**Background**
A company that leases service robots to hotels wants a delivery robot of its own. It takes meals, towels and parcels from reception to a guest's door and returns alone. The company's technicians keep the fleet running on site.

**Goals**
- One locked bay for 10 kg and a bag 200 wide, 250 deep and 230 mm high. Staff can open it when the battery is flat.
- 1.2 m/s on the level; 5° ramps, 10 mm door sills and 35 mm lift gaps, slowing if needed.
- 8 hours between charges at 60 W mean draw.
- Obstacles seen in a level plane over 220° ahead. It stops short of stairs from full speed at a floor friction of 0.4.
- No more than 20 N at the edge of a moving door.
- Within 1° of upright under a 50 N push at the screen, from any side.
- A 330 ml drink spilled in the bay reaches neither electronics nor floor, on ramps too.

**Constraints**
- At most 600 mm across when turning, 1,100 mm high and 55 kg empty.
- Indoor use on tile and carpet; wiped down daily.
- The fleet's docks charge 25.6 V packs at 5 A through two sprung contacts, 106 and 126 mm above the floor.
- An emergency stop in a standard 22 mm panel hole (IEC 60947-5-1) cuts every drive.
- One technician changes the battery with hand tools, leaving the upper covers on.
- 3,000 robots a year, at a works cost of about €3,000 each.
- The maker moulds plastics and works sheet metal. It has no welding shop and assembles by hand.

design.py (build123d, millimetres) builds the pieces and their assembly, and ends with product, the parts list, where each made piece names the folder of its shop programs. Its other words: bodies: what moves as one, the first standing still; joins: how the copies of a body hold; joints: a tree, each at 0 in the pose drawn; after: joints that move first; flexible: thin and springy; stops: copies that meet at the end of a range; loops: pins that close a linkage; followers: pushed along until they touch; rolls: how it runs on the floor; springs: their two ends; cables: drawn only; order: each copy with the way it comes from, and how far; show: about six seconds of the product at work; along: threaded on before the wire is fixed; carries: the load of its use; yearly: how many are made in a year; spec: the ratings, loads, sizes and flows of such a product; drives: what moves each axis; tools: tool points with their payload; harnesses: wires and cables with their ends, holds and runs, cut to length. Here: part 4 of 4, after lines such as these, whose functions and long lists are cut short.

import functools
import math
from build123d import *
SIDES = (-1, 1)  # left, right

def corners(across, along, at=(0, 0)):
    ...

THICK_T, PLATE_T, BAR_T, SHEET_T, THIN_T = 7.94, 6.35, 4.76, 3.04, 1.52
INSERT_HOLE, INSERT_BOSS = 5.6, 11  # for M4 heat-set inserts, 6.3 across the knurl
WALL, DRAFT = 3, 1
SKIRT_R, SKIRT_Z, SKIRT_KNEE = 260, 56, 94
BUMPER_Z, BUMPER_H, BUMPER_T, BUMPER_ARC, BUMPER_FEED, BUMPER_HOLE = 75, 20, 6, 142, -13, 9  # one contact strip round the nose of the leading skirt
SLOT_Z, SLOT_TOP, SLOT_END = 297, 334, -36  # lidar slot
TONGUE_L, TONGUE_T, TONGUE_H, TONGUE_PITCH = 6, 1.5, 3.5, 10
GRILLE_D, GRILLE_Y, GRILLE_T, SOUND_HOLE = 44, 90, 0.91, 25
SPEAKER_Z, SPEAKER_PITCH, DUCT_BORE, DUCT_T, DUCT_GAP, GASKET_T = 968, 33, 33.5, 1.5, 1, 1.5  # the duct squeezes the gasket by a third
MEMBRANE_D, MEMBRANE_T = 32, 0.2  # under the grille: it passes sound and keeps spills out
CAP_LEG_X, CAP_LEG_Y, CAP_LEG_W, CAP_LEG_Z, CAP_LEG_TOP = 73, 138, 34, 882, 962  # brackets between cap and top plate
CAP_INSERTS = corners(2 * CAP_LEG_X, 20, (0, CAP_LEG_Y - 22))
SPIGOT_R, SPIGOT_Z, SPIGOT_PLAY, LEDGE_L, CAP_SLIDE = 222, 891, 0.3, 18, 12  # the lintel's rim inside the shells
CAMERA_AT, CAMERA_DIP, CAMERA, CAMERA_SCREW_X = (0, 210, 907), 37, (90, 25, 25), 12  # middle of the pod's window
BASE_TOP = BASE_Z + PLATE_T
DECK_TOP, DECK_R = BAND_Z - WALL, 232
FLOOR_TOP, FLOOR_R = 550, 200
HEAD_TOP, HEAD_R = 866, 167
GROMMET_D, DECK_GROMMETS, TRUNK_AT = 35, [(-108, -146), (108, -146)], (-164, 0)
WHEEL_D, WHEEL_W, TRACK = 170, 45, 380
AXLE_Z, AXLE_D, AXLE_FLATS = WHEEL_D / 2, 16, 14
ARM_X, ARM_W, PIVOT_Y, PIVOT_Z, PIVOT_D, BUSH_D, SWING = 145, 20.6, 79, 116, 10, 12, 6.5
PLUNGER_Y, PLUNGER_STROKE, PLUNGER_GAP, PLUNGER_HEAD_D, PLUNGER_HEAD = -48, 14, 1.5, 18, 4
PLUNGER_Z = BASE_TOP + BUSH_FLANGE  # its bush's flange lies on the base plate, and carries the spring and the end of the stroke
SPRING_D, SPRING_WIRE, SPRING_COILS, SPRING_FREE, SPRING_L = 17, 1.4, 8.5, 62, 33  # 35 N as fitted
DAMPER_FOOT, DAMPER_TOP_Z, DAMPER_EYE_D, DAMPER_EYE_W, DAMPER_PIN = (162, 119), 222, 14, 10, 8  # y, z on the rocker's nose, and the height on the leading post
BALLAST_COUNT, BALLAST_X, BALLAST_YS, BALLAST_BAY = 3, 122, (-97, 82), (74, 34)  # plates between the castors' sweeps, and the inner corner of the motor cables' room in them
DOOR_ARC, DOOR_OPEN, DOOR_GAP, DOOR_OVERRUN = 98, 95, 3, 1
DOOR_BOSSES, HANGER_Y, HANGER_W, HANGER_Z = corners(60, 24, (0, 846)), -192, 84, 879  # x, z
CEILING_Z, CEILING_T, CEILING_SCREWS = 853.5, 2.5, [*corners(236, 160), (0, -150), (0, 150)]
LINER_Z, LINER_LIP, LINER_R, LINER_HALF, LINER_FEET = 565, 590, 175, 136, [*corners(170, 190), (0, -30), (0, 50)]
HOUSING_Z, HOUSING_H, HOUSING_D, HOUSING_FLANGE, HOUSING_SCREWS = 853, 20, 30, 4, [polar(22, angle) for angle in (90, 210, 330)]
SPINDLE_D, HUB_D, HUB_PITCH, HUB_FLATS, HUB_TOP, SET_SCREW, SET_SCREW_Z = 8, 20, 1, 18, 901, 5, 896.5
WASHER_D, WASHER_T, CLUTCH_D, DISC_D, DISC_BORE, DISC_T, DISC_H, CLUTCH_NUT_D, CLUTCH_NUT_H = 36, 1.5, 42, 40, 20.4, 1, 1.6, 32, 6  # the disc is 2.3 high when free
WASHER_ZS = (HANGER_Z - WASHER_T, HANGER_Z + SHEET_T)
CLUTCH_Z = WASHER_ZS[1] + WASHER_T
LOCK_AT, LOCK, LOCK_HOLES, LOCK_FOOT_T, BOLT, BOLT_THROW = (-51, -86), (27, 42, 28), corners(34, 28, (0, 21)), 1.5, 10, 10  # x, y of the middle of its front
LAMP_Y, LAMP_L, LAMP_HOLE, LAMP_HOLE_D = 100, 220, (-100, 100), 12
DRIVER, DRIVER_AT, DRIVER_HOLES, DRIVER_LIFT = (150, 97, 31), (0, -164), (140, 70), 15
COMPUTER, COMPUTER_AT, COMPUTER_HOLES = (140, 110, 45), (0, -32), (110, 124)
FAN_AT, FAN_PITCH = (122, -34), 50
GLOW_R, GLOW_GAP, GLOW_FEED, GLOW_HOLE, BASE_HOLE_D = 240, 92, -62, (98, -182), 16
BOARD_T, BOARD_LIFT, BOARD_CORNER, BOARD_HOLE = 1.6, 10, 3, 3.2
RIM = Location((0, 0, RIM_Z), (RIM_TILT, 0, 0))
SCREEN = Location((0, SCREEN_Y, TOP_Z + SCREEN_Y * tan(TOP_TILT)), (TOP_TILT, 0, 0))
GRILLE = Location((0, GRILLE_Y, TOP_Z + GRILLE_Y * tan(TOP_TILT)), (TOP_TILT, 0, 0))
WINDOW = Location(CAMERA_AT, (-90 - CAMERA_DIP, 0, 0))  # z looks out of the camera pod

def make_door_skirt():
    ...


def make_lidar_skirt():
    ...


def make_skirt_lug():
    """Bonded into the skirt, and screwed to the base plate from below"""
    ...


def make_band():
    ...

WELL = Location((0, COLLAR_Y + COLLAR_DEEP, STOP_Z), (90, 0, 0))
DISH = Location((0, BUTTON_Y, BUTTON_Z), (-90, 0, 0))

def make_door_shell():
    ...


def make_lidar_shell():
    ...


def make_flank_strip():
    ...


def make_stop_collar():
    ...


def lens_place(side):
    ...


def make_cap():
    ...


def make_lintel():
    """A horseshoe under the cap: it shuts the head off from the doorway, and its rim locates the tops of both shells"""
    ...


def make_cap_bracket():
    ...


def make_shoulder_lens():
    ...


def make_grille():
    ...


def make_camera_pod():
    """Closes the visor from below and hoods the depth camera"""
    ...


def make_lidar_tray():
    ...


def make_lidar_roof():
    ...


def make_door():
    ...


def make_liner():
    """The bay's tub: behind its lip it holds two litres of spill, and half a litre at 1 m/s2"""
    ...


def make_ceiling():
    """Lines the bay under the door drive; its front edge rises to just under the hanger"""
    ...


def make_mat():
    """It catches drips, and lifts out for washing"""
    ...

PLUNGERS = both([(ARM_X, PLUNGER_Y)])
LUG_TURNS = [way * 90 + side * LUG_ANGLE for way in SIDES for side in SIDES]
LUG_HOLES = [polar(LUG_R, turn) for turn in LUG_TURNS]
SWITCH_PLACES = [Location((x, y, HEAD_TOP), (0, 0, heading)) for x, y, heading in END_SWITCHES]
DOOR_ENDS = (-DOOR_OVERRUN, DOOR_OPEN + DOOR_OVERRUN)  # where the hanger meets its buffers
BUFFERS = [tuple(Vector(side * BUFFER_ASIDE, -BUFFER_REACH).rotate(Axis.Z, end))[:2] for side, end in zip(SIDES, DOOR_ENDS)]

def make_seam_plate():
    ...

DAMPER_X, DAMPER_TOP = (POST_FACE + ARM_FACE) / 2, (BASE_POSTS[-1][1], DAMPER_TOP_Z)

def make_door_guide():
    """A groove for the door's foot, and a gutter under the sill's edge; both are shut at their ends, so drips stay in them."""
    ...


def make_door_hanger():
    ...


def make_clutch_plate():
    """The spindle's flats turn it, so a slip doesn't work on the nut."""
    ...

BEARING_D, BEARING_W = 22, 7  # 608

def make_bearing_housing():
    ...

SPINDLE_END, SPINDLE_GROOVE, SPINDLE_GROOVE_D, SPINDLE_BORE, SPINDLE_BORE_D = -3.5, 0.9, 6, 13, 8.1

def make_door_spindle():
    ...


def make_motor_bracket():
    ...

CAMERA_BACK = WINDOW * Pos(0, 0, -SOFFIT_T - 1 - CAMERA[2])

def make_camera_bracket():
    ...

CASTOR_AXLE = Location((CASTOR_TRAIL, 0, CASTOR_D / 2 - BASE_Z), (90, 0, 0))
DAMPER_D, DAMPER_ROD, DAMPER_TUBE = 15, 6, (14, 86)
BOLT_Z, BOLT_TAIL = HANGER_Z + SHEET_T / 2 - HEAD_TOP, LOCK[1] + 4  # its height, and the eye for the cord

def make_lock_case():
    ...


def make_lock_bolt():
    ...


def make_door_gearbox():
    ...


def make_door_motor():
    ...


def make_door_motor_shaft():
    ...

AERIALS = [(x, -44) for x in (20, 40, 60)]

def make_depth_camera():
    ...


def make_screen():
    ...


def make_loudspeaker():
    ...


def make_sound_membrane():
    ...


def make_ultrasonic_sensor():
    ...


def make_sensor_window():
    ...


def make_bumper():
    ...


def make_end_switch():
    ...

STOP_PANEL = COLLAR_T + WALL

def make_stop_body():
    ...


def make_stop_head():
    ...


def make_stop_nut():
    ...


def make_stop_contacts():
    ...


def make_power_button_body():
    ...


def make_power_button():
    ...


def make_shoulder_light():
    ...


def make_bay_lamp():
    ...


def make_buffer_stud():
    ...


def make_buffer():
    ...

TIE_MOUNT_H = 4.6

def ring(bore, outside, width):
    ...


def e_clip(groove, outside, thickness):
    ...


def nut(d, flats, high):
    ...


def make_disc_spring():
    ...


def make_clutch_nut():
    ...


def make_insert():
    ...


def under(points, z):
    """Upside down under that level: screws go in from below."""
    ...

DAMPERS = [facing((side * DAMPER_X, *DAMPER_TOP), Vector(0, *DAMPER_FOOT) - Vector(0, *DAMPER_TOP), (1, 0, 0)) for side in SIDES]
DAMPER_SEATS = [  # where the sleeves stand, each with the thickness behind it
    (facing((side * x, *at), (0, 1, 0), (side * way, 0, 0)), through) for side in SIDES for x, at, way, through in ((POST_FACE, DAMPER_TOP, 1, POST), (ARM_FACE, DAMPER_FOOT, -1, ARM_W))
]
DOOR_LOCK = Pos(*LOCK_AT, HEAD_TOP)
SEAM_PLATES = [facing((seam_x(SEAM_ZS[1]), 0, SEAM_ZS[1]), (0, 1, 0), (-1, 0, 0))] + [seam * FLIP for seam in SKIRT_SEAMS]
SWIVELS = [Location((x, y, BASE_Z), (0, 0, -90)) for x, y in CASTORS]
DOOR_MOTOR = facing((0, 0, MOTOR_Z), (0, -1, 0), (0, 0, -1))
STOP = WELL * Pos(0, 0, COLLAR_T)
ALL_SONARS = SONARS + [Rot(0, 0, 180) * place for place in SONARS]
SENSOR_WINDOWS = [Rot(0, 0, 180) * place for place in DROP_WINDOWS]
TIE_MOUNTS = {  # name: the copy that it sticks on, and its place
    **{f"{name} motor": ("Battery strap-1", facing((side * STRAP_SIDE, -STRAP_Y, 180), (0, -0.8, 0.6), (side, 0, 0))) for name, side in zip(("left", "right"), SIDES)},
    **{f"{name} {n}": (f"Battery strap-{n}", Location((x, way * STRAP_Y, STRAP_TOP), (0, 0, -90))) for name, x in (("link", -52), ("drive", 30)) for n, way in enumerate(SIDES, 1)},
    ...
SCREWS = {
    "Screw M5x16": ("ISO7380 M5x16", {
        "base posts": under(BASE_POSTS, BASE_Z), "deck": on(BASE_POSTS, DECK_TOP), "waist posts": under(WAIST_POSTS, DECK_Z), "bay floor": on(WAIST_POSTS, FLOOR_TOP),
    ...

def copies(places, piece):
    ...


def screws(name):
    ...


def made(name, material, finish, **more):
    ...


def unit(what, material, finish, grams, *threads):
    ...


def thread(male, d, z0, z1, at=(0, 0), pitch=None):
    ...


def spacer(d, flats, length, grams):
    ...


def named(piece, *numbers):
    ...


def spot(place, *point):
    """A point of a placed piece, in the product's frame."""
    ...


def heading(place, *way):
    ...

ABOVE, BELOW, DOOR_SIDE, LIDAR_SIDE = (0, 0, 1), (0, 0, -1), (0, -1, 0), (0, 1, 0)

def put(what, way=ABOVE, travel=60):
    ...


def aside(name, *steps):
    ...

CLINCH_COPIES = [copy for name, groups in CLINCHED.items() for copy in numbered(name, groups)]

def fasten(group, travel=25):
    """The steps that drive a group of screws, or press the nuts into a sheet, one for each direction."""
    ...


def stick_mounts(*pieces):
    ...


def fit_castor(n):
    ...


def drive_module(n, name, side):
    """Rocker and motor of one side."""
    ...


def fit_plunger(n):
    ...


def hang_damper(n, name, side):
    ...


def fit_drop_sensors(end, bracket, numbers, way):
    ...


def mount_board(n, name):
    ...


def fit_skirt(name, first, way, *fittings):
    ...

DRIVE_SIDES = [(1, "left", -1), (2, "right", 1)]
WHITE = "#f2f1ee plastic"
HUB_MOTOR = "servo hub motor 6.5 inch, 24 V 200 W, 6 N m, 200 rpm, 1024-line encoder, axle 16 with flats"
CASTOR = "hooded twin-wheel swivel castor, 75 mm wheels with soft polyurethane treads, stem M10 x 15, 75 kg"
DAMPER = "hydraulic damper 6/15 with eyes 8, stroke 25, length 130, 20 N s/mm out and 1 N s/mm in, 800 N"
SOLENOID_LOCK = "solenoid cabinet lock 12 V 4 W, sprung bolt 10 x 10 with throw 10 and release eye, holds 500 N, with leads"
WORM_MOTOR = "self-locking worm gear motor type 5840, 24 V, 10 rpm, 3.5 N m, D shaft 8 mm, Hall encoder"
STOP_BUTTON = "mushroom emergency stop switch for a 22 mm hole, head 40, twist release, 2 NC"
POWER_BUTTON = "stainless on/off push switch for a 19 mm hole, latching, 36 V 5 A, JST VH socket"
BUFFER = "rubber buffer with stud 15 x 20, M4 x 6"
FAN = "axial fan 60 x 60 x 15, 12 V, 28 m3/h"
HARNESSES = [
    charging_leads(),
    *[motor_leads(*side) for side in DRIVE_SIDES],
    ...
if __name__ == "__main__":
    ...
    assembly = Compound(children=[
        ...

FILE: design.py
        Location() * make_lidar_tray(),  # Lidar tray-1
        Pos(0, 0, SLOT_TOP) * make_lidar_roof(),  # Lidar roof-1
        Location() * make_liner(),  # Liner-1
        Pos(0, 0, LINER_Z + WALL) * make_mat(),  # Mat-1
        Location() * make_ceiling(),  # Ceiling-1
        Pos(0, LAMP_Y, CEILING_Z) * make_bay_lamp(),  # Bay lamp-1
        Pos(0, 0, FLOOR_TOP) * make_door_guide(),  # Door guide-1
        Pos(0, 0, HOUSING_Z) * make_bearing_housing(),  # Bearing housing-1
        *copies([Pos(0, 0, HOUSING_Z + z) for z in (0, HOUSING_H - BEARING_W)], ring(12.6, BEARING_D, BEARING_W)),  # Bearing outer ring
        *copies([Pos(0, 0, HOUSING_Z + z) for z in (0, HOUSING_H - BEARING_W)], ring(SPINDLE_D, 12.5, BEARING_W)),  # Bearing inner ring
        Pos(0, 0, HOUSING_Z) * make_door_spindle(),  # Door spindle-1
        Pos(0, 0, HOUSING_Z - 0.75) * e_clip(SPINDLE_GROOVE_D, 12, 0.7),  # Spindle clip-1
        Pos(0, 0, HANGER_Z) * make_door_hanger(),  # Door hanger-1
        *copies([Pos(0, 0, z) for z in WASHER_ZS], ring(HUB_D + 0.2, WASHER_D, WASHER_T)),  # Thrust washer
        Pos(0, 0, CLUTCH_Z) * make_clutch_plate(),  # Clutch plate-1
        Pos(0, 0, CLUTCH_Z + THIN_T) * make_disc_spring(),  # Disc spring-1
        Pos(0, 0, CLUTCH_Z + THIN_T + DISC_H) * make_clutch_nut(),  # Clutch nut-1
        DOOR_LOCK * make_lock_case(),  # Lock case-1
        DOOR_LOCK * make_lock_bolt(),  # Lock bolt-1
        Location() * make_door(),  # Door-1
        Pos(0, 0, HEAD_TOP) * make_motor_bracket(),  # Motor bracket-1
        DOOR_MOTOR * make_door_gearbox(),  # Door gearbox-1
        DOOR_MOTOR * make_door_motor(),  # Door motor-1
        DOOR_MOTOR * make_door_motor_shaft(),  # Door motor shaft-1
        *copies(SWITCH_PLACES, make_end_switch()),  # End switch
        *copies(under(BUFFERS, HEAD_TOP), make_buffer()),  # Buffer
        *copies(under(BUFFERS, HEAD_TOP), make_buffer_stud()),  # Buffer stud
        Location() * make_door_skirt(),  # Door skirt-1
        Rot(0, 0, 180) * make_lidar_skirt(),  # Lidar skirt-1
        *copies([Rot(0, 0, turn) for turn in LUG_TURNS], make_skirt_lug()),  # Skirt lug
        *copies(under(LUG_HOLES, BASE_TOP), make_insert()),  # Lug insert
        *copies(ALL_SONARS, make_ultrasonic_sensor()),  # Ultrasonic sensor
        *copies(SENSOR_WINDOWS, make_sensor_window()),  # Sensor window
        Rot(0, 0, 90 - BUMPER_ARC / 2) * make_bumper(),  # Bumper-1
        Location() * make_door_shell(),  # Door shell-1
        Location() * make_lidar_shell(),  # Lidar shell-1
        *copies(SEAM_PLATES, make_seam_plate()),  # Seam plate
        *copies([Rot(0, 0, turn) for turn in (0, 180)], make_flank_strip()),  # Flank strip
        *copies([Rot(0, 0, turn) for turn in (0, 180)], make_band()),  # Band
        WELL * make_stop_collar(),  # Stop collar-1
        STOP * make_stop_body(),  # Stop button body-1
        STOP * make_stop_head(),  # Stop button head-1
        STOP * make_stop_nut(),  # Stop button nut-1
        STOP * make_stop_contacts(),  # Stop button contacts-1
        DISH * make_power_button_body(),  # Power button body-1
        DISH * make_power_button(),  # Power button-1
        DISH * Pos(0, 0, -WALL - 3) * nut(19, 22, 3),  # Power button nut-1
        Location() * make_cap(),  # Cap-1
        *copies(under(CAP_INSERTS, CAP_LEG_TOP), make_insert()),  # Cap insert
        *copies([Pos(side * CAP_LEG_X) for side in SIDES], make_cap_bracket()),  # Cap bracket
        Location() * make_lintel(),  # Lintel-1
        *copies([lens_place(side) for side in SIDES], make_shoulder_lens()),  # Shoulder lens
        *copies([lens_place(side) for side in SIDES], make_shoulder_light()),  # Shoulder light
        SCREEN * make_screen(),  # Screen-1
        GRILLE * Pos(0, 0, -GRILLE_T) * make_grille(),  # Grille-1
        Pos(0, GRILLE_Y, SPEAKER_Z) * make_loudspeaker(),  # Loudspeaker-1
        Pos(0, GRILLE_Y, SPEAKER_Z) * ring(DUCT_BORE - 0.5, DUCT_BORE + 2 * DUCT_T + 0.5, GASKET_T),  # Loudspeaker gasket-1
        GRILLE * Pos(0, 0, -GRILLE_T - MEMBRANE_T) * make_sound_membrane(),  # Sound membrane-1
        Location() * make_camera_bracket(),  # Camera bracket-1
        CAMERA_BACK * make_depth_camera(),  # Depth camera-1
        Location() * make_camera_pod(),  # Camera pod-1
        *screws("Screw M5x16"),  # Screw M5x16
        *screws("Screw M5x10"),  # Screw M5x10
        *screws("Screw M5x30"),  # Screw M5x30
        *screws("Screw M5x45"),  # Screw M5x45
        *screws("Set screw M6x25"),  # Set screw M6x25
        *screws("Screw M6x20"),  # Screw M6x20
        *screws("Screw M4x8"),  # Screw M4x8
        *screws("Screw M4x10"),  # Screw M4x10
        *screws("Screw M4x12"),  # Screw M4x12
        *screws("Screw M4x6"),  # Screw M4x6
        *screws("Screw M4x22"),  # Screw M4x22
        *screws("Sealing screw M4x10"),  # Sealing screw M4x10
        *screws("Countersunk screw M4x6"),  # Countersunk screw M4x6
        *screws("Countersunk screw M4x8"),  # Countersunk screw M4x8
        *screws("Countersunk screw M4x10"),  # Countersunk screw M4x10
        *screws("Screw M3x6"),  # Screw M3x6
        *screws("Screw M3x8"),  # Screw M3x8
        *screws("Set screw M5x6"),  # Set screw M5x6
        *screws("Tapping screw 3.5x13"),  # Tapping screw 3.5x13
        *screws("Tapping screw 2.9x9.5"),  # Tapping screw 2.9x9.5
    ])

product = {
    "name": "Hotel delivery robot",
    "yearly": 3000,
    "pieces": {
        **made("Base plate", "mild steel S235", "black paint"),
        **made("Deck", "mild steel S235", "black paint"),
        **made("Bay floor", "aluminium 5052-H32", "aluminium"),
        **made("Top plate", "aluminium 5052-H32", "aluminium"),
        **made("Base post", "aluminium 6063-T6", "aluminium"),
        **made("Waist post", "aluminium 6063-T6", "aluminium"),
        **made("Bay post", "aluminium 6063-T6", "aluminium"),
        **made("Pivot fork", "aluminium 6061-T6", "aluminium"),
        **made("Pivot pin", "stainless steel 303", "stainless steel"),
        **made("Swing arm", "aluminium 6061-T6", "aluminium"),
        **made("Plunger", "stainless steel 303", "stainless steel"),
        **made("Plunger spring", "spring steel", "zinc steel"),
        **made("Damper sleeve", "stainless steel 303", "stainless steel"),
        **made("Axle cap", "structural steel S355", "zinc steel"),
        **made("Castor plate", "structural steel S355", "zinc steel"),
        **made("Ballast plate", "structural steel S355", "zinc steel"),
        **made("Sensor bracket", "mild steel S235", "zinc steel"),
        **made("Rear sensor bracket", "mild steel S235", "zinc steel"),
        **made("Battery tray", "steel DC01", "zinc steel"),
        **made("Battery strap", "steel DC01", "zinc steel"),
        **made("Board carrier", "steel DC01", "zinc steel"),
        **made("Charging block", "PC-ABS V0", "black plastic"),
        **made("Charging contact", "brass C260", "nickel"),
        **made("Power board", "FR4", "green"),
        **made("Control board", "FR4", "green"),
        **made("Head board", "FR4", "green"),
        **made("Lidar tray", "ABS", WHITE),
        **made("Lidar roof", "ABS", "light grey plastic"),
        **made("Liner", "ABS", "light grey plastic"),
        **made("Ceiling", "ABS", "light grey plastic"),
        **made("Mat", "silicone", "dark grey rubber"),
        **made("Door guide", "acetal (POM)", "white plastic"),
        **made("Bearing housing", "aluminium 6061-T6", "aluminium"),
        **made("Door spindle", "free-cutting steel 11SMnPb30", "zinc steel"),
        **made("Door hanger", "mild steel S235", "zinc steel"),
        **made("Clutch plate", "stainless steel 304", "stainless steel"),
        **made("Motor bracket", "mild steel S235", "zinc steel"),
        **made("Door", "ABS", WHITE),
        **made("Door skirt", "ABS", WHITE),
        **made("Lidar skirt", "ABS", WHITE),
        **made("Skirt lug", "ABS", WHITE),
        **made("Door shell", "ABS", WHITE),
        **made("Lidar shell", "ABS", WHITE),
        **made("Seam plate", "mild steel S235", "zinc steel"),
        **made("Flank strip", "ABS", "#bdbcb2 plastic"),
        **made("Band", "ABS", "#1c2fa8 plastic"),
        **made("Stop collar", "ABS", "#e8b818 plastic"),
        **made("Cap", "ABS", WHITE),
        **made("Cap bracket", "mild steel S235", "zinc steel"),
        **made("Lintel", "ABS", "light grey plastic"),
        **made("Shoulder lens", "PC", "#d8ecff plastic"),
        **made("Grille", "stainless steel 304", "dark grey paint"),
        **made("Camera bracket", "steel DC01", "zinc steel"),
        **made("Camera pod", "ABS", WHITE),
        "Hub motor stator": unit(HUB_MOTOR, "steel", "steel", 1600),
        "Hub motor rotor": unit(HUB_MOTOR, "aluminium", "aluminium", 1250),
        "Tyre": unit(HUB_MOTOR, "rubber", "black rubber", 450),
        "Castor stem": unit(CASTOR, "zinc steel", "zinc steel", 35, thread(True, 10, 0, 15)),
        "Castor hood": unit(CASTOR, "pa6", "black plastic", 67),
        "Castor wheel": unit(CASTOR, "pa6 with polyurethane tread", "black plastic", 51),
        "Castor nut": unit("serrated flange nut M10, class 8, zinc plated, DIN 6923", "steel, class 8", "zinc steel", 13, thread(False, 10, 0, 10)),
        "Bush": unit("flanged plain bush 10 x 12 x 10, flange 18, plastic", "filled pa6 with solid lubricant", "dark grey plastic", 0.7),
        "Pivot clip": {"bought": "DIN6799 8"},
        "Damper tube": unit(DAMPER, "steel", "black paint", 60),
        "Damper rod": unit(DAMPER, "steel", "chrome", 27),
        "Damper nut": unit("serrated flange nut M5, class 8, zinc plated, DIN 6923", "steel, class 8", "zinc steel", 2.1, thread(False, 5, 0, 5)),
        "Adjuster nut": {"bought": "ISO4032 M6"},
        "Thrust washer": unit("PTFE-faced steel thrust washer 20 x 36 x 1.5, ISO 6525", "steel", "steel", 8),
        "Disc spring": unit("soft disc spring 40 x 20.4 x 1 to EN 16983, 2.3 high, pressed to 1.6 with 900 N", "spring steel 51CrV4", "blackened steel", 7.3),
        "Clutch nut": unit("slotted lock nut KM4, M20 x 1, DIN 981, with a locking patch", "zinc steel", "zinc steel", 19, thread(False, HUB_D, 0, CLUTCH_NUT_H, pitch=HUB_PITCH)),
        "Lock case": unit(SOLENOID_LOCK, "zinc steel", "zinc steel", 125),
        "Lock bolt": unit(SOLENOID_LOCK, "nickel steel", "nickel", 22),
        "Buffer": unit(BUFFER, "rubber", "black rubber", 4),
        "Buffer stud": unit(BUFFER, "zinc steel", "zinc steel", 2, thread(True, 4, 0, 6)),
        "Rebound pad": unit("self-adhesive rubber bump stop 16 x 5", "rubber", "black rubber", 1),
        **{name: {**unit(f"push-in rubber grommet with tapered lip for a {hole} mm hole, bore {bore}, {panel} mm panel", "rubber", "black rubber", grams), "flexible": True}
           for name, hole, bore, panel, grams in (("Grommet", GROMMET_D, 28, 3, 5), ("Floor grommet", GROMMET_D, 28, 4.8, 6), ("Base grommet", BASE_HOLE_D, 12, 6.4, 1.6), ("Lamp grommet", LAMP_HOLE_D, 8, 3, 0.9))},
        "Battery pad": unit("self-adhesive EPDM foam tape 20 x 3, 120 long", "foam", "black rubber", 1),
        "Tie mount": unit("self-adhesive cable tie mount 19 x 19", "pa6", "white plastic", 0.9),
        "Battery": unit("LiFePO4 battery pack 25.6 V 25 Ah with 30 A BMS protection, thermistor and charge gauge on CAN, XT60", "abs", "#24508c plastic", 6000),
        "Servo driver": unit("two-channel hub servo driver 24 V, 15 A a channel, supply current limited to 22 A, CAN, shorts the windings when its supply drops", "aluminium", "black paint", 450),
        "Computer": unit("fanless navigation computer 12 V 18 W with IMU, CAN, 4G, Wi-Fi and lift radio", "aluminium", "dark grey paint", 1100,
                         *[thread(True, 6.35, COMPUTER[2], COMPUTER[2] + 7, at, 0.706) for at in AERIALS]),
        "Aerial": unit("stub aerial 80 mm, SMA", "tpe", "black plastic", 9, thread(False, 6.35, 0, 8, pitch=0.706)),
        "Lidar": unit("2D lidar 270 degrees 25 m, 12 V 3 W, Ethernet", "pc", "black plastic", 220),
        "Depth camera": unit("depth camera 90 x 25 x 25, USB 3", "aluminium", "black plastic", 75, *[thread(False, 3, 0, 6, (side * CAMERA_SCREW_X, 0)) for side in SIDES]),
        "Screen": unit("9 inch touch screen module with cover glass, controller and amplifier, 12 V 8 W", "glass", "#23252b plastic", 620),
        "Loudspeaker": unit("full-range loudspeaker 40 x 40 x 18, 8 ohm, 3 W, with leads", "zinc steel", "zinc steel", 35),
        "Loudspeaker gasket": unit("self-adhesive closed-cell foam gasket for a 40 mm loudspeaker, 37 x 33 x 1.5", "foam", "black rubber", 0.1),
        "Sound membrane": unit("self-adhesive waterproof acoustic membrane of woven polyester, 32 x 0.2, IP67", "pet", "black plastic", 0.2),
        "Ultrasonic sensor": unit("ultrasonic sensor 18 mm in a rubber sleeve, 12 V, CAN", "silicone", WHITE, 10),
        "Drop sensor": unit("time-of-flight drop sensor, narrow beam, range 8 m, 100 Hz, 12 V, CAN", "abs", "black plastic", 9),
        "Sensor window": unit("infrared window with a self-adhesive flange, for an 18 mm hole", "pc", "black plastic", 0.7),
        "Bumper": unit("self-adhesive contact safety edge 20 x 6, 650 long, with 8k2 end resistor and lead", "rubber", "#e4e3df plastic", 70),
        "End switch": unit("flat inductive proximity sensor 30 x 18 x 10, range 5 mm, NPN, 12 V", "pbt", "#d8a020 plastic", 12),
        "Floor light": unit("blue side-bend LED strip 8 x 6 in silicone, self-adhesive, 12 V 7 W", "silicone", "#5a3cff plastic", 75),
        "Shoulder light": unit("blue LED strip 8 mm, self-adhesive, 12 V 1.2 W", "polyimide", "#7ac8ff plastic", 6),
        "Bay lamp": unit("white LED light bar 220 mm, self-adhesive, 12 V 2 W", "pc", "white plastic", 22),
        "Fan frame": unit(FAN, "pbt, glass-filled", "black plastic", 24),
        "Fan rotor": unit(FAN, "pbt, glass-filled", "dark grey plastic", 17),
        "Door gearbox": unit(WORM_MOTOR, "zinc alloy", "zinc alloy", 230, *[thread(False, 4, 0, -6, at) for at in corners(48, 30, (-11, 0))]),
        "Door motor": unit(WORM_MOTOR, "nickel steel", "nickel", 160),
        "Door motor shaft": unit(WORM_MOTOR, "steel", "steel", 19),
        "Bearing outer ring": {"bought": "BEARING 608"},
        "Bearing inner ring": {"bought": "BEARING 608"},
        "Spindle clip": {"bought": "DIN6799 6"},
        "Stop button body": unit(STOP_BUTTON, "pa6", "black plastic", 14, thread(True, 22, -13, -0.5, pitch=1.5)),
        "Stop button head": unit(STOP_BUTTON, "pa6", "#8c1410 plastic", 14),
        "Stop button nut": unit(STOP_BUTTON, "pa6", "grey plastic", 4, thread(False, 22, -STOP_PANEL - 6, -STOP_PANEL, pitch=1.5)),
        "Stop button contacts": unit(STOP_BUTTON, "pa6", "grey plastic", 28),
        "Power button body": unit(POWER_BUTTON, "stainless steel 304", "stainless steel", 22, thread(True, 19, 0, -16, pitch=1)),
        "Power button": unit(POWER_BUTTON, "stainless steel 304", "stainless steel", 4),
        "Power button nut": unit(POWER_BUTTON, "nickel brass", "nickel", 4, thread(False, 19, 0, 3, pitch=1)),
        "Driver standoff": spacer(4, 7, DRIVER_LIFT, 5.4),
        "Board standoff": spacer(3, 5.5, BOARD_LIFT, 2.2),
        **dict.fromkeys(("Cap insert", "Lug insert"), unit(f"knurled brass heat-set insert M4, 8 long, for a {INSERT_HOLE} mm hole", "brass", "brass", 1, thread(False, 4, 0, -8))),
        "Clinch nut M4": {"bought": "CLINCH M4"},
        "Clinch nut M3": {"bought": "CLINCH M3"},
        "Clinch standoff": {"bought": f"STANDOFF M3x{BOARD_LIFT}"},
        **{name: {"bought": standard} for name, (standard, _) in SCREWS.items()},
        "Sealing screw M4x10": unit("button head sealing screw M4 x 10 with an O-ring under its head", "stainless steel 304", "stainless steel", 1.3, thread(True, 4, 0, -10)),
    },
    "bodies": {
        "frame": ["Base plate-1"],
        **{f"{name} arm": [f"Swing arm-{n}", f"Axle cap-{n}", f"Hub motor stator-{n}", f"Castor plate-{n}", f"Castor stem-{n + 1}", f"Castor nut-{n + 1}", *named("Bush", 2 * n - 1, 2 * n), *fasten(f"{name} rocker")[0]["put"],
                           f"Set screw M6x25-{n}", f"Adjuster nut-{n}", f"Damper sleeve-{2 * n}", f"Screw M5x45-{2 * n}", f"Damper nut-{2 * n}"] for n, name, _ in DRIVE_SIDES},
        **{f"{name} plunger": [f"Plunger-{n}", f"Pivot clip-{2 + n}"] for n, name, _ in DRIVE_SIDES},
        **{f"{name} damper {part}": [f"Damper {part}-{n}"] for n, name, _ in DRIVE_SIDES for part in ("tube", "rod")},
        **{f"{name} wheel": [f"Hub motor rotor-{n}", f"Tyre-{n}"] for n, name, _ in DRIVE_SIDES},
        **{f"castor {n}": [f"Castor hood-{n}"] for n in (1, 2, 3)},
        **{f"castor wheel {n}": [f"Castor wheel-{n}"] for n in range(1, 7)},
        "door": ["Door-1", "Door hanger-1", "Door spindle-1", "Spindle clip-1", "Door motor shaft-1", "Set screw M5x6-1", *named("Bearing inner ring", 1, 2), *fasten("door")[0]["put"],
                 *named("Thrust washer", 1, 2), "Clutch plate-1", "Disc spring-1", "Clutch nut-1"],
        "lock bolt": ["Lock bolt-1"],
        "stop button": ["Stop button head-1"],
        "power button": ["Power button-1"],
        "fan": ["Fan rotor-1"],
    },
    "joins": [
        *[[f"Bush-{n}", f"Swing arm-{(n + 1) // 2}", "press"] for n in (1, 2, 3, 4)],  # sold 0.1 oversize, drawn as pressed in
        *[[f"Bush-{n}", "Base plate-1", "press"] for n in (5, 6)],
        *[[f"Grommet-{n}", f"{plate}-1", "snap"] for n, plate in enumerate(("Deck", "Deck", "Top plate"), 1)],
        ["Floor grommet-1", "Bay floor-1", "snap"], ["Base grommet-1", "Base plate-1", "snap"], ["Lamp grommet-1", "Top plate-1", "snap"],
        *[[f"Flank strip-{n}", shell, "snap"] for n in (1, 2) for shell in ("Door shell-1", "Lidar shell-1")],
        *[[copy, sheet, "press"] for copy, sheet, _ in CLINCH_COPIES],  # the sheet flows into their undercuts
        *[[f"Bearing outer ring-{n}", "Bearing housing-1", "press"] for n in (1, 2)],
        *[[f"Bearing inner ring-{n}", "Door spindle-1", "press"] for n in (1, 2)],
        *[[f"Ultrasonic sensor-{n}", "Door skirt-1" if n < 3 else "Lidar skirt-1", "press"] for n in (1, 2, 3, 4)],  # by their rubber sleeves
        *[[f"Cap insert-{n}", "Cap-1", "press"] for n in (1, 2, 3, 4)],  # melted in by their knurls
        *[[f"Lug insert-{n}", f"Skirt lug-{n}", "press"] for n in (1, 2, 3, 4)],  # melted in by their knurls
        *[[f"Skirt lug-{n}", "Door skirt-1" if n < 3 else "Lidar skirt-1", "glue"] for n in (1, 2, 3, 4)],  # solvent-welded in a jig
        *[[f"Shoulder lens-{n}", "Cap-1", "glue"] for n in (1, 2)],
        # the rest stick by adhesive tape
        *[[f"Rebound pad-{n}", "Base plate-1", "glue"] for n in (1, 2, 3, 4)],
        *[[f"Battery pad-{n}", f"Battery strap-{n}", "glue"] for n in (1, 2)],
        *[[f"Tie mount-{n}", copy, "glue"] for n, (copy, _) in enumerate(TIE_MOUNTS.values(), 1)],
        *[[f"Shoulder light-{n}", f"Shoulder lens-{n}", "glue"] for n in (1, 2)],
        *[[copy, "Lidar skirt-1", "glue"] for copy in ("Bumper-1", *named("Sensor window", 1, 2))],
        ["Sound membrane-1", "Cap-1", "glue"], ["Loudspeaker gasket-1", "Loudspeaker-1", "glue"],
        ["Band-1", "Door shell-1", "glue"], ["Band-2", "Lidar tray-1", "glue"], ["Screen-1", "Cap-1", "glue"], ["Grille-1", "Cap-1", "glue"],
        ["Floor light-1", "Base plate-1", "glue"], ["Bay lamp-1", "Ceiling-1", "glue"],
        ["Mat-1", "Liner-1", "rests"],
    ],
    "joints": [
        # a rocker swings when its castor or its wheel meets a sill or a ramp
        *[{"name": f"{name} suspension", "type": "hinge", "on": "frame", "moves": f"{name} arm", "at": [side * ARM_X, PIVOT_Y, PIVOT_Z], "axis": [1, 0, 0], "range": [-SWING, SWING]} for _, name, side in DRIVE_SIDES],
        *[{"name": f"{name} plunger", "type": "slide", "on": "frame", "moves": f"{name} plunger", "at": [side * ARM_X, PLUNGER_Y, PLUNGER_Z], "axis": [0, 0, -1], "range": [0, PLUNGER_STROKE]} for _, name, side in DRIVE_SIDES],
        *[{"name": f"{name} damper eye", "type": "hinge", "on": "frame", "moves": f"{name} damper tube", "at": [side * DAMPER_X, *DAMPER_TOP], "axis": [1, 0, 0]} for _, name, side in DRIVE_SIDES],
        *[{"name": f"{name} damper", "type": "slide", "on": f"{name} damper tube", "moves": f"{name} damper rod", "at": spot(DAMPERS[n - 1], DAMPER_TUBE[1], 0, 0), "axis": heading(DAMPERS[n - 1], 1, 0, 0)} for n, name, _ in DRIVE_SIDES],
        *[{"name": f"{name} wheel", "type": "hinge", "on": f"{name} arm", "moves": f"{name} wheel", "at": [side * TRACK / 2, 0, AXLE_Z], "axis": [-1, 0, 0]} for _, name, side in DRIVE_SIDES],
        {"name": "door", "type": "hinge", "on": "frame", "moves": "door", "at": [0, 0, HOUSING_Z + HOUSING_H / 2], "axis": [0, 0, 1], "range": list(DOOR_ENDS), "after": {"door lock": BOLT_THROW}},
        {"name": "door lock", "type": "slide", "on": "frame", "moves": "lock bolt", "at": spot(DOOR_LOCK, 0, BOLT_THROW, BOLT_Z), "axis": [0, 1, 0], "range": [0, BOLT_THROW]},
        *[{"name": f"castor swivel {n}", "type": "hinge", "on": body, "moves": f"castor {n}", "at": spot(SWIVELS[n - 1], 0, 0, -20), "axis": [0, 0, 1]} for n, body in enumerate(("frame", "left arm", "right arm"), 1)],
        *[{"name": f"castor wheel {n}", "type": "hinge", "on": f"castor {(n + 1) // 2}", "moves": f"castor wheel {n}", "at": spot(SWIVELS[(n - 1) // 2] * CASTOR_AXLE, 0, 0, 20 if n % 2 else -20), "axis": [-1, 0, 0]} for n in range(1, 7)],
        {"name": "stop button", "type": "slide", "on": "frame", "moves": "stop button", "at": spot(STOP, 0, 0, 39), "axis": [0, 1, 0], "range": [0, 5]},
        {"name": "power button", "type": "slide", "on": "frame", "moves": "power button", "at": spot(DISH, 0, 0, 2), "axis": [0, -1, 0], "range": [0, 2.5]},
        {"name": "fan", "type": "hinge", "on": "frame", "moves": "fan", "at": [*FAN_AT, DECK_TOP + 8], "axis": [0, 0, 1]},
    ],
    "loops": [{"between": [f"{name} damper rod", f"{name} arm"], "at": [side * DAMPER_X, *DAMPER_FOOT], "axis": [1, 0, 0]} for _, name, side in DRIVE_SIDES],
    "followers": [{"joint": f"{name} plunger", "between": [f"Plunger-{n}", f"Set screw M6x25-{n}"], "toward": -1} for n, name, _ in DRIVE_SIDES],
    "springs": [{"copy": f"Plunger spring-{n}", "from": ["frame", [*PLUNGERS[n - 1], PLUNGER_Z]], "to": [f"{name} plunger", [*PLUNGERS[n - 1], PLUNGER_Z + SPRING_L]]} for n, name, _ in DRIVE_SIDES],
    "cables": [{"d": 1.5, "finish": "red plastic", "through": [["lock bolt", spot(DOOR_LOCK, 0, BOLT_TAIL + 3, BOLT_Z), [0, 1, 0]], ["frame", spot(TIE_MOUNTS["release cord"][1], 0, 0, TIE_MOUNT_H + 0.75), [0, 1, 0]]]}],  # the lock's release cord
    "stops": [
        *[{"joint": f"{name} plunger", "at": at, "between": [copy, f"Bush-{4 + n}"]} for n, name, _ in DRIVE_SIDES for at, copy in ((0, f"Pivot clip-{2 + n}"), (PLUNGER_STROKE, f"Plunger-{n}"))],
        *[{"joint": f"{name} suspension", "at": -SWING, "between": [f"Swing arm-{n}", f"Rebound pad-{2 * n}"]} for n, name, _ in DRIVE_SIDES],
        *[{"joint": f"{name} suspension", "at": SWING, "between": [f"Swing arm-{n}", f"Rebound pad-{2 * n - 1}"]} for n, name, _ in DRIVE_SIDES],
        *[{"joint": "door", "at": end, "between": ["Door hanger-1", f"Buffer-{n}"]} for n, end in enumerate(DOOR_ENDS, 1)],
    ],
    "drives": [
        *[{"joint": f"{name} wheel", "by": [f"Hub motor stator-{n}", f"Hub motor rotor-{n}"], "rated": 6, "peak": 15, "speed": 810} for n, name, _ in DRIVE_SIDES],  # 1.2 m/s; they brake electrically only
        {"joint": "door", "by": ["Door gearbox-1", "Door motor shaft-1"], "rated": 3.5, "peak": 3.5, "speed": 60, "brake": True},  # it has no brake, but its worm locks itself
        {"joint": "door lock", "by": ["Lock case-1", "Lock bolt-1"], "rated": 2, "peak": 2, "speed": 100},
    ],
    "tools": [{"on": "Liner-1", "at": [0, 0, LINER_Z + WALL], "payload_kg": 10}],
    "carries": [{"on": ["Liner-1"], "newtons": 100}],
    "rolls": {"along": [0, 1, 0], "wheels": [*[[f"{name} wheel", f"Tyre-{n}"] for n, name, _ in DRIVE_SIDES], *[[f"castor wheel {n}", f"Castor wheel-{n}"] for n in range(1, 7)]]},
    "harnesses": HARNESSES,
    "order": [
        # chassis
        {"put": ["Base plate-1"]},
        put(named("Pivot fork", 1, 2)), *fasten("forks"), put(named("Rebound pad", 1, 2, 3, 4)), put("Base grommet-1"), *fit_plunger(1), *fit_plunger(2),
        *[step for side in DRIVE_SIDES for step in drive_module(*side)],
        put(named("Base post", 1, 2, 3, 4), ABOVE, 120), *fasten("base posts"), *[step for n in (1, 2, 3) for step in fit_castor(n)],
        *[put(f"Ballast plate-{n}", BELOW, 100) for n in range(1, BALLAST_COUNT + 1)], *fasten("ballast", 40),
        *[step for side in DRIVE_SIDES for step in hang_damper(*side)], *fasten("dampers", 50), *[put(f"Damper nut-{n}", heading(seat, 0, 0, -1), 20) for n, (seat, _) in enumerate(DAMPER_SEATS, 1)],
        *fasten("adjusters", 30), put(named("Adjuster nut", 1, 2)),  # set with a feeler gauge on a level floor
        put("Floor light-1", BELOW, 100),
        aside("charging block", put("Charging block-1"), put(named("Charging contact", 1, 2), LIDAR_SIDE), *fasten("contacts"), *fasten("terminals")),
        put("@charging block"), *fasten("charging block"),
        *fit_drop_sensors("rear", "Rear sensor bracket", (3, 4), ABOVE),
        put(named("Driver standoff", 1, 2, 3, 4)), put("Servo driver-1", ABOVE, 180), *fasten("driver"),
        *[aside(f"strap {n}", put(f"Battery strap-{n}"), put(f"Battery pad-{n}", BELOW, 150)) for n in (1, 2)],
        put("Battery tray-1", ABOVE, 180), put("Battery-1", ABOVE, 180), put("@strap 1", ABOVE, 180), put("@strap 2", ABOVE, 180), *fasten("straps"),
        aside("carrier", put("Board carrier-1"), put(named("Clinch standoff", 1, 2, 3, 4), BELOW), put("Power board-1"), *fasten("power board")),
        put("@carrier", ABOVE, 180), *fasten("carrier"),
        *stick_mounts(*named("Battery strap", 1, 2)),
        # deck
        aside("deck", put("Deck-1"), *fasten("Deck-1"), put(named("Grommet", 1, 2)), *stick_mounts("Deck-1"), *mount_board(1, "control board"), put("Computer-1"), *fasten("computer"), put(named("Aerial", 1, 2, 3)),
              put("Lidar-1"), *fasten("lidar"), put(["Fan frame-1", "Fan rotor-1"]), *fasten("fan"), put(named("Waist post", 1, 2, 3, 4)), *fasten("waist posts"), *fit_drop_sensors("front", "Sensor bracket", (1, 2), BELOW)),
        put("@deck"), *fasten("deck"),
        put("Lidar tray-1", ABOVE, 300), *fasten("tray"), put("Lidar roof-1", ABOVE, 230), *fasten("roof"),
        # bay
        aside("bay floor", put("Bay floor-1"), *fasten("Bay floor-1"), put("Floor grommet-1"), *stick_mounts("Bay floor-1"), put("Door guide-1"), *fasten("guide"), put(named("Bay post", 1, 2, 3, 4)), *fasten("bay posts")),
        put("@bay floor"), *fasten("bay floor"), put("Liner-1", ABOVE, 330), *fasten("liner"), put("Mat-1", ABOVE, 300),
        # door and its drive
        aside("door bearing", put("Bearing housing-1"), put(["Bearing outer ring-2", "Bearing inner ring-2"])),
        aside("top plate", put("Top plate-1"), *fasten("Top plate-1"), put(["Grommet-3", "Lamp grommet-1"]), put("@door bearing"), *fasten("housing"),
              put("Door spindle-1"),  # a tube through the empty lower seat backs the upper bearing's inner ring
              put(["Bearing outer ring-1", "Bearing inner ring-1"], BELOW), put("Spindle clip-1", (-1, 0, 0), 15),  # a flat ram on both rings, with spindle and housing both backed
              *mount_board(2, "head board"), put(named("End switch", 1, 2)), *fasten("end switches"), *[put([f"Buffer-{n}", f"Buffer stud-{n}"]) for n in (1, 2)],
              put(["Lock case-1", "Lock bolt-1"]), *fasten("lock"), *stick_mounts("Top plate-1"), put("Ceiling-1", BELOW, 110), *fasten("ceiling"), put("Bay lamp-1", BELOW)),
        put("@top plate"), *fasten("top plate"),
        aside("door", put("Door-1"), put("Door hanger-1", LIDAR_SIDE, 100), *fasten("door")),
        put("Thrust washer-1"), {"put": ["@door"], "path": [[0, 0, 26], [0, -260, 0]]}, put("Thrust washer-2"), put("Clutch plate-1"), put("Disc spring-1"), put("Clutch nut-1"),
        aside("door motor", put("Motor bracket-1"), put(["Door gearbox-1", "Door motor-1", "Door motor shaft-1"]), *fasten("door motor")),
        put("@door motor"), *fasten("motor bracket"), *fasten("spindle"),
        # shells and cap
        aside("door shell", put("Door shell-1"), put("Stop collar-1", DOOR_SIDE), put(["Stop button body-1", "Stop button head-1"], DOOR_SIDE, 80),
              put("Stop button nut-1", LIDAR_SIDE, 200), put("Stop button contacts-1", LIDAR_SIDE, 200), put("Seam plate-1", LIDAR_SIDE), *fasten("seam plate")),
        put("@door shell", DOOR_SIDE, 300), *fasten("door shell"),
        aside("camera", put("Camera bracket-1"), put("Depth camera-1", heading(WINDOW, 0, 0, 1)), *fasten("camera")),
        *[aside(f"{name} shoulder", put(f"Shoulder lens-{n}"), put(f"Shoulder light-{n}", (-side, 0, 0))) for n, name, side in DRIVE_SIDES],
        aside("loudspeaker", put("Loudspeaker-1"), put("Loudspeaker gasket-1")),

        aside("cap", put("Cap-1"), put(named("Cap insert", 1, 2, 3, 4), BELOW), put("Screen-1"), put("Sound membrane-1"), put("Grille-1"), put("@loudspeaker", BELOW, 80), *fasten("loudspeaker"),
              put("@left shoulder", (-1, 0, 0)), put("@right shoulder", (1, 0, 0)), put("@camera", BELOW), *fasten("camera bracket"),
              put("Camera pod-1", BELOW), *fasten("pod"), put(named("Cap bracket", 1, 2), BELOW), *fasten("cap brackets"), put("Lintel-1", BELOW), *fasten("lintel")),
        {"put": ["@cap"], "path": [heading(RIM, 0, CAP_SLIDE, 0), [0, 0, 130]]}, *fasten("cap"),  # it slides under the ledges, and is screwed from the open lidar side
        aside("lidar shell", put("Lidar shell-1"), put(["Power button body-1", "Power button-1"], LIDAR_SIDE), put("Power button nut-1", DOOR_SIDE, 220)),
        {"put": ["@lidar shell"], "path": [[0, TONGUE_L - 1, 0], [0, 45, -34], [0, 260, 0]]}, *fasten("lidar shell"),  # its top edge is tucked up behind the camera pod
        put("Band-1", DOOR_SIDE, 270), put("Band-2", LIDAR_SIDE, 270), put("Flank strip-1", (-1, 0, 0)), put("Flank strip-2", (1, 0, 0)),
        # the skirts go on last, and come off first for the fuses, the battery, the servo driver and the wheels
        *fit_skirt("door skirt", 1, DOOR_SIDE, put(named("Seam plate", *range(2, len(SEAM_PLATES) + 1)), LIDAR_SIDE), *fasten("door skirt seams")),
        *fit_skirt("lidar skirt", 3, LIDAR_SIDE, *[put(f"Sensor window-{n}", heading(place, 0, 0, 1)) for n, place in enumerate(SENSOR_WINDOWS, 1)], put("Bumper-1", LIDAR_SIDE, 200)),
    ],
    "show": [
        {"light": True, "seconds": 0.4},
        {"move": {"roll": 500}, "seconds": 1.2},
        {"move": {"door lock": BOLT_THROW}, "seconds": 0.2},
        {"move": {"door": DOOR_OPEN}, "seconds": 1.8},
        {"move": {"door": 0}, "seconds": 1.8},
        {"move": {"door lock": 0}, "seconds": 0.2},
        {"move": {"roll": 0}, "seconds": 2},
    ],
    "spec": {"size": [2 * SKIRT_R, 2 * SKIRT_R, 1000], "grams": 53000, "volts": 25.6, "watts": 60, "run_hours": 8},
}
